Hello,

We build oil-filled power transformers and need a panel radiator that hangs on the tank wall, outdoors, and passes the oil's heat to the air without pump or fan. We will take 1,000 a year. It is a mid-priced product: our buyers compare prices, but a leak costs them far more.

Each radiator must shed 30 kW with the oil on average 50 K above still air. The oil reaches 105 °C. Our relief device limits its pressure to 1 bar, at which nothing may stay deformed. Our acceptance test is 2 bar without a leak. The tank shakes at 100 Hz, and the panels must not hum.

It bolts to two valves, one above the other, 2,000 mm apart (±2), with faces in one plane within 1 mm. The seats follow IEC 60076-22-2 for DN 80: 150 mm square, 81 mm opening, four M16 bolts on a 160 mm circle, and a ring seal in the valve that needs a flat face. The valves carry the full radiator without a prop.

The room is 600 mm wide and reaches 1,850 mm out from the valve faces, 600 mm above the upper valve's centre and 150 mm below the lower one's. The conservator's lowest oil level is 800 mm above the upper valve. Dry mass may be 1,050 kg and oil content 350 litres.

Fitters exchange it by crane on a two-leg sling with 28 mm shackle pins, without draining the tank. Either lifting point must carry the whole dry weight alone, with twice that in hand before it yields. No more than half a litre of air may stay after filling, or of oil after draining. Paint must be at least 80 microns thick.

It will be made by a general metal fabricator that presses, rolls, bends, cuts, machines, welds and paints, and buys castings, forgings, mouldings and standard parts outside.

Regards

**Design reasoning**

## How much surface, and what hangs on the valves

The outside of a bank that fills this room is about 12 m². At 6.6 W/m²K and 50 K it radiates 4 kW, so 26 kW must leave by convection. A tall wall in free air gives about 1.31 × 50^⅓ = 4.8 W/m²K. The surface needed is 26,000 / (50 × 4.8) = 108 m². This bank has 88 m², enough for about 25 kW; many more panels would overload the inlet tee.

The bank comes out at 964 kg dry with about 290 litres of oil: 964 + 290 × 0.87 = 1,216 kg, or 11.9 kN. Its centre lies about 870 mm from the valve faces. The upper valve is therefore pulled, and the lower one pushed, with 11.9 × 0.87 / 2.0 = 5.2 kN. Both pipe stubs are also bent.

## Fitting 88 m² into 1,850 mm

Panels 520 wide with bars of 6 on both sides make 532. A panel between pipes 2,000 apart has 2.05 m²; between pipes 2,400 apart it has 2.47 m². Raising the top header 400 above the upper valve gives 34 tall panels and two short ones: 34 × 2.47 + 2 × 2.05 = 88 m². The short panels use the space under the inlet pipe, and the riser stands on top of it. The raised header also lifts the middle of the tall panels 200 above the middle of the valves, which helps the oil to circulate.

The pitch is 45. Panels are 11.4 thick over their channels, which leaves 33.6 for air; at the lips it is 33, and at the flared mouths 22.6.

| Choice | Taken | Rejected, and why |
|---|---|---|
| Top header | 400 above the upper valve | Level with it: 43 short panels reach 80 + 42 × 45 + 25 = 1,995 mm, over the limit |
| | | 480 above: 3% more surface, but the riser's lever grows by a fifth, and the tee's peak from 230 to 276 MPa; that margin is kept for shaking |
| Panel sheet | 1.2 mm | 1.5 mm: the shells grow from about 870 to 1,085 kg, and the bank passes 1,050 kg |
| Channel depth | 4.5 mm a shell | 6 mm: nearly 10 litres a panel, about 370 in all |
| Pipe | 88.9 × 8 | 88.9 × 5: section modulus falls from 37,800 to 26,200 mm³, and a peak of 230 MPa becomes 330, against a yield of 355. It would save 20 kg, and the 8 takes 15% of the bore's area |
| First seven lower ports | Two holes of 14 | A slot: 220 × 2.0 / 0.9 = 490 MPa at the first panel |

## Thin panels that hold 2 bar

Six grooves divide each panel into seven channels at a pitch of 74. Spot welds 30 apart in the grooves tie the shells together. At 2 bar each carries 0.2 × 74 × 30 = 444 N. The groove floor is flat for 7.7 between its radii, which takes welds of 6.

A flat strip 64 wide, built in at both edges, would see 0.1 × 64² / (2 × 1.2²) = 142 MPa at 1 bar, which is about the yield of the softest DC01. The raised walls stiffen it; the two flutes in each channel run lengthwise and add little across the strip. I expect a bulge of 0.2 mm that springs back; this must be tested.

A flat rim takes the seam weld. One long edge of each shell is turned into a lip of 12 over the other's cut edge, and the bars are welded to that lip, away from the oil-tight seam. The panel's ends slope 8° towards the pipes, so air rises to the pipe above and oil runs to the header below.

## Ports that drain without cutting the pipe in two

Most ports are slots across the pipe, 10 wide and 18 deep. They open about 500 mm² each and reach into the panel's shoulders, where air or oil would stay. The lower header bends most beside its valve, with an estimated 2.0 kNm at the first panel. There, each panel has two holes, one 35° to each side, with 40 mm of whole crown between them. From the eighth panel, at about 0.9 kNm, slots serve again.

The riser needs a hole of 70 in the inlet pipe. A gusset 10 thick and 270 high ties riser, pipe and flange together across this weak place.

## Bars, lifting and venting

Level bars hold the pitch and steady the panels. Two diagonals a side carry the outer panels' weight back to the valve end. If they took all of it, each would carry 11.9 / 4 / sin 25.4° = 6.9 kN, or 46 MPa.

The top lugs stand 405 to each side of the bank's middle. I rate each at 11.1 kN, above the permitted dry weight of 10.3. Beside the eye that gives 11,100 / (32 × 10) = 35 MPa. A third lug below serves to turn the bank up and keeps the drain plug off the ground. On this lug and the lower flange alone, the bank would tip sideways once the sling is slack, so two feet cross the bottom header, straight below the top lugs. They are 520 wide and reach 5.5 lower than the third lug. The bank's middle is about 1,300 above the ground: it tips at 11°, or under a sideways push of 9.5 × 260 / 1,300 = 1.9 kN. A storm can push as hard, so a bank left standing outdoors must be tied. A foot that bears on one end alone sees 4,700 × 260 / (10 × 75² / 6) = 130 MPa.

The vent plug is drilled, so it bleeds while its thread still holds. Both plugs stop metal to metal, and an O-ring in a recess seals them.

## Pieces for 1,000 banks a year

72,000 shells a year pay for press tools. Both lengths have the same section and ends, so one die set with a removable middle block of 400 could form both. All the other pieces but the O-rings are cut from stock.

| Piece | Count | Material | Process and what it asks |
|---|---|---|---|
| Tall, short shell | 68, 4 | DC01, 1.2 mm | Pressed; sloped walls, generous radii |
| Bottom, top header | 1 each | S355 pipe | Sawn, slots gang-milled, holes drilled; one slot size at one pitch |
| Inlet pipe, riser | 1 each | S355 pipe | Sawn; openings and saddle milled |
| Flange | 2 | S235 | Laser-cut from 20 plate, faced to 18, bored, drilled |
| Gusset | 1 | S235, 10 mm | Laser-cut |
| Lifting lug | 3 | S235, 10 mm | Laser-cut |
| Foot | 2 | S235, 10 mm | Laser-cut |
| End cover | 3 | DC01, 3 mm | Laser-cut |
| Long, top strap, diagonal | 6, 2, 4 | S235 flat 25 × 6 | Sawn; one section |
| Socket | 2 | S235 | Turned and tapped before welding |
| Vent, drain plug | 1 each | Brass CW617N | Turned from hexagon |
| O-ring 20.5 × 3 | 2 | FKM | Bought |

## Closing a welded frame on fixed valve centres

1. Pair the shells, then spot and seam weld them.
2. Stand the short panels on the bottom header in a comb jig. Lay in the inlet pipe with its cover and weld it all round.
3. Stand the tall panels and lay in the top header.
4. Slide the riser along the inlet pipe until its mitre shuts. It closes the frame and takes up height error.
5. Weld on the flanges in a jig. Their recesses leave 1 mm a side round the pipe, so the jig sets the centres.
6. Add gusset, covers, tapped sockets, lugs, feet and bars.
7. Dress the cut edges, leak test and flush. Blank the flanges and sockets, blast, and flood with primer and top coat: no spray gun reaches 260 deep into gaps of 33. Fit the plugs and O-rings last.

## Against the brief

| Target | Verdict |
|---|---|
| 30 kW at 50 K | Missed by estimate: sums of convection and radiation range from 19 to 26 kW, since air warms between the panels; to be tested. At 25 kW the missing 20 m² are nine more tall panels, which reach 1,680 + 9 × 45 = 2,085 mm, past the room. At 19 kW, 15 of them by convection, 88 × 26 / 15 − 88 = 65 m² are missing, or 27 panels. Question to the buyer: may a tank carry more radiators, each rated at its tested output? |
| 105 °C oil | Met by steel, brass and FKM, which is good for about 200 °C; the paint is ordered for 120 °C, to be tested |
| Outdoors | Open for the O-rings: common FKM stiffens in hard frost, where a low-temperature grade must be ordered. Question to the buyer: how cold is the coldest site? |
| No set at 1 bar | Not shown: the flat strip's 142 MPa is over the 140 at which the softest DC01 may yield. The help of the raised walls must be worked out, or sheet with a higher certified yield ordered; then to be tested |
| No leak at 2 bar | To be tested on every bank; the softest sheet may keep a bulge of about 0.2 mm |
| No hum at 100 Hz | To be tested, once the filled panels' natural frequencies are worked out; if one lies near 100 Hz, the bars must move |
| Valve centres, common plane | To be tested: set by the jig, measured on each bank |
| Valve seats | Sizes met: 150 square, opening 81, four holes of 18 on 160; flatness of the faces after welding to be tested |
| Hangs without a prop | To be tested. Estimated peaks reach 230 MPa at the inlet tee, against a yield of 355 |
| Room | Met: 532 of 600 wide, 1,680 of 1,850 out, 514 of 600 above, 120 of 150 below |
| Below the conservator's oil | Met: the vent's seat is 483 above the upper valve, the lowest oil level 800 |
| 1,050 kg dry | Met as drawn: 964 kg, of which the feet are 6. Paint adds about 14, and sheet 0.08 too thick 870 × 0.08 / 1.2 = 58: 1,036 before weld beads. The sheet's order must limit its thickness, and the first bank be weighed |
| 350 litres | Met: about 290 |
| Exchange by crane | Met: two top lugs, eyes of 32 for pins of 28, and 56 mm behind the flanges for nuts |
| One lug, twice the dry weight | Lug met beside the eye: 3 × 35 = 105 MPa, against 235. Top header not shown: alone, it would bend with 9.5 × 1.19² / (2 × 1.575) = 4.3 kNm, far too much for its slots. What panels and bars take off it must be worked out, and holes put for slots near the lugs if that is too little. Then to be tested, both in bending at its slots and at the wall under the lug, which is estimated to bear more than three times the load |
| Half a litre trapped | To be tested: about 0.15 litres of air, 0.2 of oil |
| 80 microns of paint | To be tested: primer and top coat for outdoor use, ordered at 100 together so that thin places keep 80 |
| 1,000 a year, mid price | Processes suit the volume, but for the edges dressed by hand, which a brushing machine should take over on the single shells; not costed, which must be done before release |

The inlet tee is the weakest place. Its wall is chosen for the still load, with 355 / 230 = 1.5 in hand. Fatigue and strong sideways shaking are not covered: both must be worked out and tested, and may ask for more wall yet. Each bar is welded to only one shell of a panel, the one with its lip on that side. The long cut edges need dressing by hand.

Still open:

- Fatigue and sideways shaking: no release before both are worked out and tested.
- Lifting by one lug, set at 1 bar, and hum at 100 Hz: the same.
- O-rings and cost: no release before the coldest site is known and the bank is costed.
- Heat: the model that follows doesn't have the missing surface; no release before the buyer answers.

design.py (build123d, millimetres) builds the pieces and their assembly, and ends with product, the parts list, where each made piece names the folder of its shop programs. Its other words: bodies: what moves as one, the first standing still; joins: how the copies of a body hold; joints: a tree, each at 0 in the pose drawn; stops: copies that meet at the end of a range; order: each copy with the way it comes from, and how far; show: about six seconds of the product at work; stands: false if it is held, hung or bolted down; mounted: what a wall, door or bench holds; comes_out: pulls right out; part_of: the larger machine; yearly: how many are made in a year; spec: the ratings, loads, sizes and flows of such a product; tools: tool points with their payload; fills: oil, gas, sand, potting or vacuum in a vessel, not drawn.

FILE: design.py
"""Gooseneck panel radiator for an oil-filled transformer."""
from itertools import pairwise
from math import atan2, ceil, cos, degrees, hypot, radians, sin, sqrt, tan

from build123d import *
from build123d import SkipClean


# The bank: headers run along +y, the first panel's seam lies in y = 0
PITCH = 45
SHORT_PANELS, TALL_PANELS = 2, 34
SHORT_CENTRES, TALL_CENTRES = 2000, 2400
WELD_GAP = 0.1  # weld beads and spot marks are left off

# Shells
WIDTH = 520
SHEET = 1.2  # for 1 bar in service and a leak test at 2 bar
CORNER_DROP, END_SLOPE, CORNER_R = 32, 8, 3
RIM, PILLOW_CORNER_R = 14, 25
LIP, LIP_R = 12, 2.4  # one long edge is turned over the other shell's cut edge, and takes the straps' welds clear of the seam
DEPTH, WALL_SLOPE, BEND_R = 4.5, 30, 3
CHANNELS, CHANNEL_PITCH = 7, 74
GROOVE_FLOOR = 10  # takes spot welds of 6, 30 apart
GROOVE_ENDS = (70, 58, 85, 85, 58, 70)  # short of the header's axis
FLUTE_W, FLUTE_DEPTH, FLUTE_PITCH, FLUTE_END = 8, 1.2, 20, 85
MOUTH_R, MOUTH_DEPTH = 52, 10  # flare round the header's port
SADDLE_PLAY = 0.4  # a side, for the pipe's tolerance; the pipe seats in the saddle's root

# Pipes: DN 80
PIPE_D, PIPE_WALL = 88.9, 8  # heavy wall, since the filled bank hangs on them
OVERHANG, INLET_OVERHANG = 25, 21  # past the last panel
RISER_Y = 12  # set forward, to leave the torch 22 before the first tall mouth
RISER_HOLE, RISER_EAR = 70, 26
COVER_D, COVER_T, COVER_INSET = 72.5, 3, 3  # centred by the bore and welded in it
GUSSET_H, GUSSET_T, GUSSET_TIP = 270, 10, 5
GUSSET_TOE, GUSSET_SNIPE = 25, 6  # its edge on the flange; its corners clear the pipes' welds

# Ports: one slot across the pipe within each mouth, which reaches into the panel's shoulders
PORT_W, PORT_DEPTH, PORT_R = 10, 18, 3
# Next to the lower flange the header is bent most: there it keeps its crown, with a hole to each side
ROOT_PORTS, ROOT_HOLE, ROOT_ANGLE = 7, 14, 35

# Flanges: IEC 60076-22-2, for a DN 80 radiator valve and M16 bolts
FLANGE, FLANGE_T, FLANGE_R, FLANGE_BORE = 150, 18, 4, 81
BOLT_CIRCLE, BOLT_HOLE = 160, 18
FLANGE_CHAMFER = 0.5
FLANGE_Y = -80
RECESS_D, RECESS = 91, 8  # takes the pipe's end, with play for the jig to set the flange centres

# Bracing
STRAP_W, STRAP_T = 25, 6
DIAGONAL_NEAR, DIAGONAL_FAR = 850, 95  # its ends, from the middle strap

# Lifting lugs: two on top for a two-leg sling; one below to turn the bank up, take a stay and guard the drain
LUG_R, LUG_T, LUG_EYE, LUG_RISE, LUG_TOE, LUG_SLOPE = 32, 10, 32, 38, 8, 45
LUG_SPAN, TAIL_LUG_Y = 18 * PITCH, 32 * PITCH

# Feet: plates on edge across the bottom header, straight below the top lugs
FOOT_W, FOOT_T, FOOT_DROP, FOOT_END = 520, 10, 120, 30  # the drop is from the header's axis, and clears the lower lug
FOOT_TOP_W, FOOT_TOP = 120, 25  # its top edge stays below the axis, clear of the panels

# Vent and drain: ISO 228 G1/2
THREAD_D, THREAD_PITCH = 20.955, 1.814
SOCKET_D, SOCKET_H, SOCKET_BORE, TAPPED = 35, 39, 19.15, 24
NECK_D, NECK_L = 28, 13  # stands on the header, and keeps the weld away from the thread
SPIGOT_D, SPIGOT_L, SOCKET_HOLE = 24.8, 7.5, 25
HEX_AF, HEAD_H, SHANK, TIP_CHAMFER = 32, 8, 20, 1.2
COLLAR, RELIEF_D, RELIEF_W = 2, 18, 3.15
BLEED_D, BLEED_DEPTH, CROSS_D = 5, 18, 2
RING_BORE, RING_CORD = 20.5, 3  # O-ring, stretched on the plug's collar
GLAND_D, GLAND_DEPTH = 28.6, 2.3  # the ring's recess: it is squeezed by 23% when the plug's head meets the socket

PANELS = SHORT_PANELS + TALL_PANELS
PIPE_R = PIPE_D / 2
BORE_R = PIPE_R - PIPE_WALL
SADDLE_R = PIPE_R + WELD_GAP
SEAT = PIPE_R + SOCKET_H
SOCKET_L = SOCKET_H + SPIGOT_L
THREAD_Z, CROSS_Z = -COLLAR - RELIEF_W, -COLLAR - RELIEF_W / 2
PANEL_Y = [i * PITCH for i in range(PANELS)]
SHORT_Y, TALL_Y = PANEL_Y[:SHORT_PANELS], PANEL_Y[SHORT_PANELS:]
ROOT_Y, SLOTTED_Y = PANEL_Y[:ROOT_PORTS], PANEL_Y[ROOT_PORTS:]
MIDDLE_Y = PANEL_Y[-1] / 2
GUSSET_Y = RISER_Y - SADDLE_R
GUSSET_FOOT = GUSSET_Y - (FLANGE_Y + FLANGE_T) - WELD_GAP
PIPE_START = FLANGE_Y + FLANGE_T - RECESS
PIPE_END = PANEL_Y[-1] + OVERHANG
INLET_END = SHORT_Y[-1] + INLET_OVERHANG
PLUG_Y = PANEL_Y[-1] - PITCH / 2
TOP_HOLES = [(SOCKET_HOLE, PLUG_Y, 0)]  # diameter, place along the pipe, angle round it
BOTTOM_HOLES = TOP_HOLES + [(ROOT_HOLE, y, 180 + way * ROOT_ANGLE) for y in ROOT_Y for way in (-1, 1)]
BOTTOM_Z = FOOT_DROP
MIDDLE_Z = BOTTOM_Z + SHORT_CENTRES / 2
INLET_Z = BOTTOM_Z + SHORT_CENTRES
TOP_Z = BOTTOM_Z + TALL_CENTRES
RISE = TOP_Z - INLET_Z
STRAP_X = (WIDTH + STRAP_T) / 2
STRAP_INSET = CORNER_DROP + STRAP_W / 2
STRAP_Z = (BOTTOM_Z + STRAP_INSET, MIDDLE_Z, INLET_Z - STRAP_INSET)
STRAP_SHIFT = LIP / 2 - SHEET  # from a seam to the middle of its lip
LONG_STRAP = PANEL_Y[-1] + LIP
TOP_STRAP = LONG_STRAP - TALL_Y[0]
DIAGONAL = hypot(LONG_STRAP, DIAGONAL_NEAR - DIAGONAL_FAR)
DIAGONAL_ANGLE = degrees(atan2(DIAGONAL_NEAR - DIAGONAL_FAR, LONG_STRAP))
DIAGONAL_MID = (DIAGONAL_NEAR + DIAGONAL_FAR) / 2
LUG_X, LUG_Y = LUG_R * sin(radians(LUG_SLOPE)), LUG_RISE + LUG_R * cos(radians(LUG_SLOPE))  # where a flank meets the crown
LUG_FOOT = LUG_X + (LUG_Y - LUG_TOE) / tan(radians(LUG_SLOPE))
GUSSET = [(GUSSET_SNIPE, 0), (GUSSET_FOOT - GUSSET_SNIPE, 0), (GUSSET_FOOT, GUSSET_SNIPE), (GUSSET_FOOT, GUSSET_TOE),
          (GUSSET_TIP, GUSSET_H), (0, GUSSET_H), (0, GUSSET_SNIPE)]


def panel_outline(centres, inset, radius, shift=0):
    """Six-sided outline along x; its ends fall from the headers to the corners. Its long sides may be shifted along y."""
    slope = radians(END_SLOPE)
    side = WIDTH / 2 - inset
    apex = centres / 2 - CORNER_DROP + WIDTH / 2 * tan(slope) - inset / cos(slope)
    end = [(apex - abs(y) * tan(slope), y) for y in (shift - side, 0, shift + side)]
    with BuildSketch() as outline:
        Polygon(*end, *[(-x, y) for x, y in reversed(end)], align=None)
        fillet(outline.vertices(), radius)
    return outline.sketch


def shell_form(centres, skin, margin=20):
    """All that lies under a shell's oil side (skin = 0) or its air side (skin = SHEET)."""
    run = 1 / tan(radians(WALL_SLOPE))
    grow = skin * tan(radians(WALL_SLOPE / 2))
    convex, concave = BEND_R + skin, BEND_R + SHEET - skin
    crest, mouth = DEPTH + skin, MOUTH_DEPTH + skin
    pillow = panel_outline(centres, RIM - grow, PILLOW_CORNER_R + grow).moved(Pos(0, 0, skin))
    with BuildPart() as flute:
        with BuildSketch():
            Rectangle(centres - 2 * (FLUTE_END + grow), FLUTE_W - 2 * grow)
        extrude(amount=FLUTE_DEPTH, taper=90 - WALL_SLOPE)
    with BuildPart() as form:
        # pillow, flared at both mouths
        Box(2 * centres, WIDTH, 2 * crest)
        with Locations((0, 0, (crest + mouth) / 2)), GridLocations(centres, 0, 2, 1):
            Cone(MOUTH_R + grow + (mouth - crest) * run, MOUTH_R + grow, mouth - crest)
        fillet(form.edges().filter_by(GeomType.CIRCLE).group_by(Axis.Z)[0], concave)
        fillet(form.edges().group_by(Axis.Z)[-1], convex)
        extrude(pillow, MOUTH_DEPTH + 1, taper=90 - WALL_SLOPE, mode=Mode.INTERSECT)
        walls = [f for f in form.faces() if f.bounding_box().min.Z < skin + 0.1 < f.bounding_box().max.Z]
        fillet([e for f in walls for e in f.edges() if e.bounding_box().min.Z > crest - 0.1], convex)
        # flat rim for the seam weld
        with BuildSketch(Plane.XY.offset(skin)):
            with Locations((0, SHEET - skin - WIDTH / 2)):
                Rectangle(centres + 2 * margin, WIDTH + margin, align=(Align.CENTER, Align.MIN))
        extrude(amount=-margin - skin)
        fillet(form.faces().filter_by(Plane.XY).sort_by(Axis.Z)[1].inner_wires()[0].edges(), concave)
        # grooves for the spot welds
        with BuildSketch(Plane.XY.offset(skin)):
            for place, end in zip(GridLocations(0, CHANNEL_PITCH, 1, CHANNELS - 1).local_locations, GROOVE_ENDS):
                with Locations(place):
                    SlotOverall(centres - 2 * (end + grow), GROOVE_FLOOR - 2 * grow)
        extrude(amount=DEPTH + 1, taper=WALL_SLOPE - 90, mode=Mode.SUBTRACT)
        # two stiffening flutes in each channel
        with Locations(Location((0, 0, crest), (180, 0, 0))):
            with GridLocations(0, CHANNEL_PITCH, 1, CHANNELS), GridLocations(0, FLUTE_PITCH, 1, 2):
                add(flute.part, mode=Mode.SUBTRACT)
        levels = form.faces().filter_by(Plane.XY).group_by(Axis.Z)
        fillet([e for f in levels[1] + levels[2] if not f.inner_wires() for e in f.edges()], concave)
        top = form.faces().filter_by(Plane.XY).group_by(Axis.Z)[3][0]
        fillet([e for w in top.inner_wires() for e in w.edges()], convex)
        # bend of the lip
        fillet(form.faces().sort_by(Axis.Y)[0].edges().sort_by(Axis.Z)[-1], LIP_R + skin)
    return form.part


def make_shell(centres):
    air_side, oil_side = shell_form(centres, SHEET), shell_form(centres, 0)
    outline = panel_outline(centres, 0, CORNER_R, -SHEET - LIP_R)  # the plain edge ends where the other shell's bend begins
    with BuildPart() as shell:
        add(air_side)
        with BuildSketch(Plane.XY.offset(SHEET - LIP)):
            add(outline)
            with GridLocations(centres + 2 * SADDLE_PLAY, 0, 2, 1):
                Circle(SADDLE_R + SADDLE_PLAY, mode=Mode.SUBTRACT)
        extrude(amount=LIP + MOUTH_DEPTH + SHEET, mode=Mode.INTERSECT)
        add(oil_side, mode=Mode.SUBTRACT)
    return shell.part


def make_short_shell():
    return make_shell(SHORT_CENTRES)


def make_tall_shell():
    return make_shell(TALL_CENTRES)


def radial(y, angle):
    """Plane on the pipe's axis that faces outward, at an angle from +z."""
    return Plane(Location((0, y, 0), (0, angle, 0)))


def ported_pipe(start, end, slots, holes):
    """Pipe along y, with slots underneath and radial holes. It is one length; its faces run from slot to slot."""
    with BuildPart() as pipe, SkipClean():
        for near, far in pairwise([start, *slots, end]):
            with BuildSketch(Plane.XZ.offset(-far)):
                Circle(PIPE_R)
                Circle(BORE_R, mode=Mode.SUBTRACT)
            extrude(amount=far - near, clean=False)
        with BuildSketch(Plane.YZ):
            with Locations([(y, -PIPE_R) for y in slots]):
                RectangleRounded(PORT_W, 2 * PORT_DEPTH, PORT_R)
        extrude(amount=PIPE_R, both=True, clean=False, mode=Mode.SUBTRACT)
        for diameter, y, angle in holes:
            with BuildSketch(radial(y, angle)):
                Circle(diameter / 2)
            extrude(amount=PIPE_D, clean=False, mode=Mode.SUBTRACT)
    return pipe.part


def make_bottom_header():
    return ported_pipe(PIPE_START, PIPE_END, SLOTTED_Y, BOTTOM_HOLES)


def make_inlet_pipe():
    return ported_pipe(PIPE_START, INLET_END, SHORT_Y, [(RISER_HOLE, RISER_Y, 0)])


def make_top_header():
    pipe = ported_pipe(RISER_Y - PIPE_D, PIPE_END, TALL_Y, TOP_HOLES)
    return pipe.split(Plane((0, RISER_Y, 0), z_dir=(0, 1, 1)))  # mitred to the riser


def make_riser():
    """Stands on the inlet pipe, whose axis is y."""
    with BuildPart() as riser:
        with BuildSketch(Plane.XY.offset(RISER_EAR)):
            Circle(PIPE_R)
            Circle(BORE_R, mode=Mode.SUBTRACT)
        extrude(amount=RISE + PIPE_R)
        split(bisect_by=Plane((0, 0, RISE), z_dir=(0, -1, -1)))
        Cylinder(SADDLE_R, 2 * PIPE_D, rotation=(90, 0, 0), mode=Mode.SUBTRACT)
    return riser.part


def make_gusset():
    """Ties the riser (x = 0) to the inlet pipe (y = 0) and the upper flange."""
    with BuildPart() as gusset:
        with BuildSketch():
            Polygon(*GUSSET, align=None)
        extrude(amount=GUSSET_T / 2, both=True)
    return gusset.part


def make_end_cover():
    with BuildPart() as cover:
        with BuildSketch():
            Circle(COVER_D / 2)
        extrude(amount=COVER_T)
    return cover.part


def make_flange():
    """The sealing face is z = 0."""
    with BuildPart() as flange:
        with BuildSketch():
            RectangleRounded(FLANGE, FLANGE, FLANGE_R)
        extrude(amount=FLANGE_T)
        with Locations((0, 0, FLANGE_T)):
            CounterBoreHole(FLANGE_BORE / 2, RECESS_D / 2, RECESS)
            with PolarLocations(BOLT_CIRCLE / 2, 4, 45):
                Hole(BOLT_HOLE / 2)
        levels = flange.edges().group_by(Axis.Z)
        chamfer(levels[0] + levels[-1], FLANGE_CHAMFER)
    return flange.part


def make_strap(length, mitre=0):
    """Flat bar along y, both ends cut parallel."""
    x, y, skew = length / 2, STRAP_W / 2, STRAP_W / 2 * tan(radians(mitre))
    with BuildPart() as strap:
        with BuildSketch(Plane.YZ):
            Polygon((-x - skew, -y), (x - skew, -y), (x + skew, y), (-x + skew, y), align=None)
        extrude(amount=STRAP_T / 2, both=True)
    return strap.part


def make_long_strap():
    return make_strap(LONG_STRAP)


def make_top_strap():
    return make_strap(TOP_STRAP)


def make_diagonal():
    return make_strap(DIAGONAL, DIAGONAL_ANGLE)


def make_lifting_lug():
    """Stands along the top header's crown, in the plane of the slings; its foot is y = 0."""
    half = [(LUG_FOOT, 0), (LUG_FOOT, LUG_TOE), (LUG_X, LUG_Y)]
    with BuildPart() as lug:
        with BuildSketch():
            Polygon(*half, *[(-x, y) for x, y in reversed(half)], align=None)
            with Locations((0, LUG_RISE)):
                Circle(LUG_R)
                Circle(LUG_EYE / 2, mode=Mode.SUBTRACT)
        extrude(amount=LUG_T / 2, both=True)
    return lug.part


def make_foot():
    """Stands under the bottom header, whose axis is y."""
    half = [(FOOT_W / 2, -FOOT_DROP), (FOOT_W / 2, FOOT_END - FOOT_DROP), (FOOT_TOP_W / 2, -FOOT_TOP)]
    with BuildPart() as foot:
        with BuildSketch(Plane.XZ):
            Polygon(*half, *[(-x, z) for x, z in reversed(half)], align=None)
            Circle(SADDLE_R, mode=Mode.SUBTRACT)
        extrude(amount=FOOT_T / 2, both=True)
    return foot.part


def make_socket():
    """The plug's head stops on z = 0. The spigot ends within the header's wall, and traps no air or oil."""
    gland, major, bore, spigot, neck, body = (d / 2 for d in (GLAND_D, THREAD_D, SOCKET_BORE, SPIGOT_D, NECK_D, SOCKET_D))
    with BuildPart() as socket:
        with BuildSketch(Plane.XZ):
            Polygon((gland, 0), (gland, -GLAND_DEPTH), (major, -GLAND_DEPTH), (major, -TAPPED), (bore, -TAPPED),
                    (bore, -SOCKET_L), (spigot, -SOCKET_L), (spigot, -SOCKET_H), (neck, -SOCKET_H),
                    (neck, NECK_L - SOCKET_H), (body, NECK_L - SOCKET_H), (body, 0), align=None)
        revolve(axis=Axis.Z)
    return socket.part


def make_drain_plug():
    """The head bears on z = 0; the collar under it carries the O-ring."""
    flat, major, relief = HEX_AF / 2, THREAD_D / 2, RELIEF_D / 2
    with BuildPart() as plug:
        with BuildSketch(Plane.XZ):
            Polygon((0, -SHANK), (major - TIP_CHAMFER, -SHANK), (major, TIP_CHAMFER - SHANK), (major, THREAD_Z),
                    (relief, THREAD_Z), (relief, -COLLAR), (major, -COLLAR), (major, 0),
                    (flat - 1 + HEAD_H * sqrt(3), 0), (flat - 1, HEAD_H), (0, HEAD_H), align=None)
        revolve(axis=Axis.Z)
        with BuildSketch():
            RegularPolygon(flat, 6, major_radius=False)
        extrude(amount=SHANK, both=True, mode=Mode.INTERSECT)
    return plug.part


def make_plug():
    """The vent's plug. Undone two turns, it bleeds through its axial and cross holes."""
    solid = make_drain_plug()
    with BuildPart() as plug:
        add(solid)
        with Locations(Location((0, 0, -SHANK), (180, 0, 0))):
            Hole(BLEED_D / 2, BLEED_DEPTH)
        with BuildSketch(Plane.XZ):
            with Locations((0, CROSS_Z)):
                Circle(CROSS_D / 2)
        extrude(amount=THREAD_D / 2, mode=Mode.SUBTRACT)
    return plug.part


def make_o_ring():
    with BuildPart() as ring:
        Torus((RING_BORE + RING_CORD) / 2, RING_CORD / 2)
    return ring.part


def shell_places(ys, centres):
    """Two shells a panel, rim to rim."""
    return [Plane((0, y, BOTTOM_Z + centres / 2), x_dir=(0, 0, 1), z_dir=(0, way, 0)).location for y in ys for way in (-1, 1)]


if __name__ == "__main__":
    short_shell, tall_shell = make_short_shell(), make_tall_shell()
    long_strap, top_strap, diagonal = make_long_strap(), make_top_strap(), make_diagonal()
    flange, cover, lug, foot = make_flange(), make_end_cover(), make_lifting_lug(), make_foot()
    socket, ring = make_socket(), make_o_ring()
    sides = [(way * STRAP_X, MIDDLE_Y + way * STRAP_SHIFT) for way in (1, -1)]
    blind_ends = ((PIPE_END, BOTTOM_Z), (PIPE_END, TOP_Z), (INLET_END, INLET_Z))
    seats = (Location((0, PLUG_Y, TOP_Z + SEAT)), Location((0, PLUG_Y, BOTTOM_Z - SEAT), (0, 180, 0)))
    assembly = Compound(children=[
        Location((0, 0, BOTTOM_Z), (0, 180, 0)) * make_bottom_header(),  # Bottom header-1
        Location((0, 0, TOP_Z)) * make_top_header(),  # Top header-1
        Location((0, 0, INLET_Z)) * make_inlet_pipe(),  # Inlet pipe-1
        Location((0, RISER_Y, INLET_Z)) * make_riser(),  # Riser-1
        *[Location((0, FLANGE_Y, z), (-90, 0, 0)) * flange for z in (INLET_Z, BOTTOM_Z)],  # Flange
        Location((0, GUSSET_Y, INLET_Z + PIPE_R), (90, -90, 0)) * make_gusset(),  # Gusset-1
        *[Location((0, y - COVER_INSET, z), (90, 0, 0)) * cover for y, z in blind_ends],  # End cover
        *[Location((x, y, z)) * long_strap for x, y in sides for z in STRAP_Z],  # Long strap
        *[Location((x, y + TALL_Y[0] / 2, TOP_Z - STRAP_INSET)) * top_strap for x, y in sides],  # Top strap
        *[Location((x, y, MIDDLE_Z), (0, flip, 0)) * Location((0, 0, -DIAGONAL_MID), (DIAGONAL_ANGLE, 0, 0)) * diagonal
          for x, y in sides for flip in (0, 180)],  # Diagonal
        *[place * short_shell for place in shell_places(SHORT_Y, SHORT_CENTRES)],  # Short shell
        *[place * tall_shell for place in shell_places(TALL_Y, TALL_CENTRES)],  # Tall shell
        *[Location((0, MIDDLE_Y + way * LUG_SPAN / 2, TOP_Z + PIPE_R), (90, 90, 0)) * lug for way in (-1, 1)],  # Lifting lug
        Location((0, TAIL_LUG_Y, BOTTOM_Z - PIPE_R), (-90, 90, 0)) * lug,  # Lifting lug-3
        *[Location((0, MIDDLE_Y + way * LUG_SPAN / 2, BOTTOM_Z)) * foot for way in (-1, 1)],  # Foot
        *[seat * socket for seat in seats],  # Socket
        *[seat * Location((0, 0, -GLAND_DEPTH / 2)) * ring for seat in seats],  # O-ring
        seats[0] * make_plug(),  # Plug-1
        seats[1] * make_drain_plug(),  # Drain plug-1
    ])


def put(copies, way, travel=60):
    return {"put": copies, "from": way, "travel": travel}


def painted(folder, material="mild steel S235"):
    return {"folder": folder, "material": material, "finish": "#b8b4b0 paint"}


def thread(male, top, bottom):
    return [{"male": male, "d": THREAD_D, "pitch": THREAD_PITCH, "from": [0, 0, top], "to": [0, 0, bottom]}]


def brass_plug(folder):
    return {"folder": folder, "material": "brass CW617N", "finish": "brass", "threads": thread(True, THREAD_Z, -SHANK)}


PIPE_STEEL = "structural steel S355"
UP, DOWN, FRONT, BACK = [0, 0, 1], [0, 0, -1], [0, -1, 0], [0, 1, 0]
UNSCREWED = 360 * ceil(SHANK / THREAD_PITCH)
INLET, OUTLET = [0, FLANGE_Y + 5, INLET_Z], [0, FLANGE_Y + 5, BOTTOM_Z]
panels = [(f"{kind} shell-{2 * i + 1}", f"{kind} shell-{2 * i + 2}")
          for kind, count in (("Short", SHORT_PANELS), ("Tall", TALL_PANELS)) for i in range(count)]
shells = [shell for pair in panels for shell in pair]
bracing = [[f"Top strap-{side + 1}", *[f"Long strap-{3 * side + i}" for i in (1, 2, 3)], *[f"Diagonal-{2 * side + i}" for i in (1, 2)]]
           for side in (0, 1)]
welds = [
    *panels,  # resistance welds: a seam round the rim, spots in the grooves; all the others are arc welds
    *[(shell, "Bottom header-1") for shell in shells],
    *[(shell, "Top header-1" if "Tall" in shell else "Inlet pipe-1") for shell in shells],
    # each strap is welded to every panel that it crosses, on the shell whose lip covers that side
    *[(pair[side], strap) for side in (0, 1) for strap in bracing[side] for pair in panels if "Tall" in pair[side] or "Top" not in strap],
    ("Riser-1", "Inlet pipe-1"), ("Riser-1", "Top header-1"),
    ("Flange-1", "Inlet pipe-1"), ("Flange-2", "Bottom header-1"),
    ("Gusset-1", "Riser-1"), ("Gusset-1", "Inlet pipe-1"), ("Gusset-1", "Flange-1"),
    ("End cover-1", "Bottom header-1"), ("End cover-2", "Top header-1"), ("End cover-3", "Inlet pipe-1"),
    ("Socket-1", "Top header-1"), ("Socket-2", "Bottom header-1"),
    ("Lifting lug-1", "Top header-1"), ("Lifting lug-2", "Top header-1"), ("Lifting lug-3", "Bottom header-1"),
    ("Foot-1", "Bottom header-1"), ("Foot-2", "Bottom header-1"),
]

product = {
    "name": "Gooseneck transformer panel radiator",
    "yearly": 1000,
    "part_of": "oil-filled power transformer",
    "stands": False,
    "mounted": ["Flange-1", "Flange-2"],  # the valves, their ring seals and the eight bolts, which also earth it, belong to the tank
    "pieces": {
        "Tall shell": painted("tall_shell", "steel DC01"),
        "Short shell": painted("short_shell", "steel DC01"),
        "Bottom header": painted("bottom_header", PIPE_STEEL),
        "Top header": painted("top_header", PIPE_STEEL),
        "Inlet pipe": painted("inlet_pipe", PIPE_STEEL),
        "Riser": painted("riser", PIPE_STEEL),
        "Gusset": painted("gusset"),
        "End cover": painted("end_cover", "steel DC01"),
        "Flange": painted("flange"),
        "Long strap": painted("long_strap"),
        "Top strap": painted("top_strap"),
        "Diagonal": painted("diagonal"),
        "Lifting lug": painted("lifting_lug"),
        "Foot": painted("foot"),
        "Socket": {**painted("socket"), "threads": thread(False, -GLAND_DEPTH, -TAPPED)},
        "Plug": brass_plug("plug"),
        "Drain plug": brass_plug("drain_plug"),
        "O-ring": {"bought": f"ORING {RING_BORE}x{RING_CORD}", "material": "rubber FKM", "finish": "black rubber"},
    },
    "bodies": {"radiator": [], "vent plug": ["Plug-1", "O-ring-1"], "drain plug": ["Drain plug-1", "O-ring-2"]},
    "joins": [[a, b, "weld"] for a, b in welds],
    # each plug is tightened metal to metal on its socket, and that preload keeps it shut
    "joints": [{"name": name, "type": "screw", "on": "radiator", "moves": f"{name} plug", "at": [0, PLUG_Y, z], "axis": way,
                "pitch": THREAD_PITCH, "range": [0, UNSCREWED], "comes_out": True}
               for name, z, way in (("vent", TOP_Z + SEAT, UP), ("drain", BOTTOM_Z - SEAT, DOWN))],
    "stops": [{"joint": "vent", "at": 0, "between": ["Plug-1", "Socket-1"]},
              {"joint": "drain", "at": 0, "between": ["Drain plug-1", "Socket-2"]}],
    "order": [
        *[{"group": f"panel {i + 1}", "steps": [{"put": [front]}, put([back], BACK)]} for i, (front, back) in enumerate(panels)],
        {"group": "inlet", "steps": [{"put": ["Inlet pipe-1"]}, put(["End cover-3"], BACK)]},
        {"group": "vent plug", "steps": [{"put": ["Plug-1"]}, put(["O-ring-1"], DOWN)]},
        {"group": "drain plug", "steps": [{"put": ["Drain plug-1"]}, put(["O-ring-2"], UP)]},
        {"put": ["Bottom header-1"]},  # pipes and sockets come finished and washed: no chip is cut in the weldment
        *[put([f"@panel {i + 1}"], UP) for i in range(SHORT_PANELS)],  # a comb jig holds the pitch until the straps are on
        put(["@inlet"], UP),  # welded all round before the tall panels stand behind it
        *[put([f"@panel {i + 1}"], UP) for i in range(SHORT_PANELS, PANELS)],
        put(["Top header-1"], UP),
        put(["Riser-1"], FRONT, 130),  # the closing piece: it slides along the inlet pipe until the mitre shuts
        put(["Flange-1", "Flange-2"], FRONT),
        put(["Gusset-1"], [1, 0, 0], 100),
        put(["End cover-1", "End cover-2"], BACK),
        put(["Socket-1", "Lifting lug-1", "Lifting lug-2"], UP),
        put(["Socket-2", "Lifting lug-3", "Foot-1", "Foot-2"], DOWN),
        put(bracing[0], [1, 0, 0]),
        put(bracing[1], [-1, 0, 0]),  # then cut edges and sawn ends are dressed by hand, and the bank is leak tested, blasted and painted
        put(["@vent plug"], UP),
        put(["@drain plug"], DOWN),
    ],
    # draining: the vent is eased and the drain plug taken out; then both are shut again
    "show": [{"move": {"vent": 720}, "seconds": 1}, {"move": {"drain": UNSCREWED}, "seconds": 2},
             {"move": {"drain": 0}, "seconds": 2}, {"move": {"vent": 0}, "seconds": 1}],
    "fills": [{"in": "Tall shell-1", "of": "mineral oil", "litres": 290}],  # the content of all panels and pipes together
    "spec": {
        "size": [532, 1680, 2634], "grams": 964000,  # dry
        "use": "outdoor",
        "cooling": "ONAN", "watts_lost": 30000,
        "mates": [["Flange-1", "radiator", [0, FLANGE_Y, INLET_Z], FRONT], ["Flange-2", "radiator", [0, FLANGE_Y, BOTTOM_Z], FRONT]],
        # it hangs level on a two-leg sling: the top lugs stand evenly about the centre of gravity
        "swap": {"pull": BACK, "grip": "Lifting lug-1", "sling": ["Lifting lug-1", "Lifting lug-2"],
                 "release": "flange bolts", "live": False, "tools": True},
        # 2 bar is the leak test; service is at 1 bar at most. Each top lug is rated for more than the dry weight; the lower one bears over half while the bank is turned up on it, and each foot half once it stands
        "flows": [{"of": "mineral oil", "bar": 2, "in": INLET, "out": OUTLET, "bore": 8}],
        "loads": [{"in": "Top header-1", "bar": 2}, {"in": "Tall shell-1", "bar": 2},
                  *[{"on": f"Lifting lug-{i}", "newtons": 11100, "way": UP} for i in (1, 2)],
                  {"on": "Lifting lug-3", "newtons": 6400, "way": UP},
                  *[{"on": f"Foot-{i}", "newtons": 5600, "way": UP} for i in (1, 2)]],
    },
}
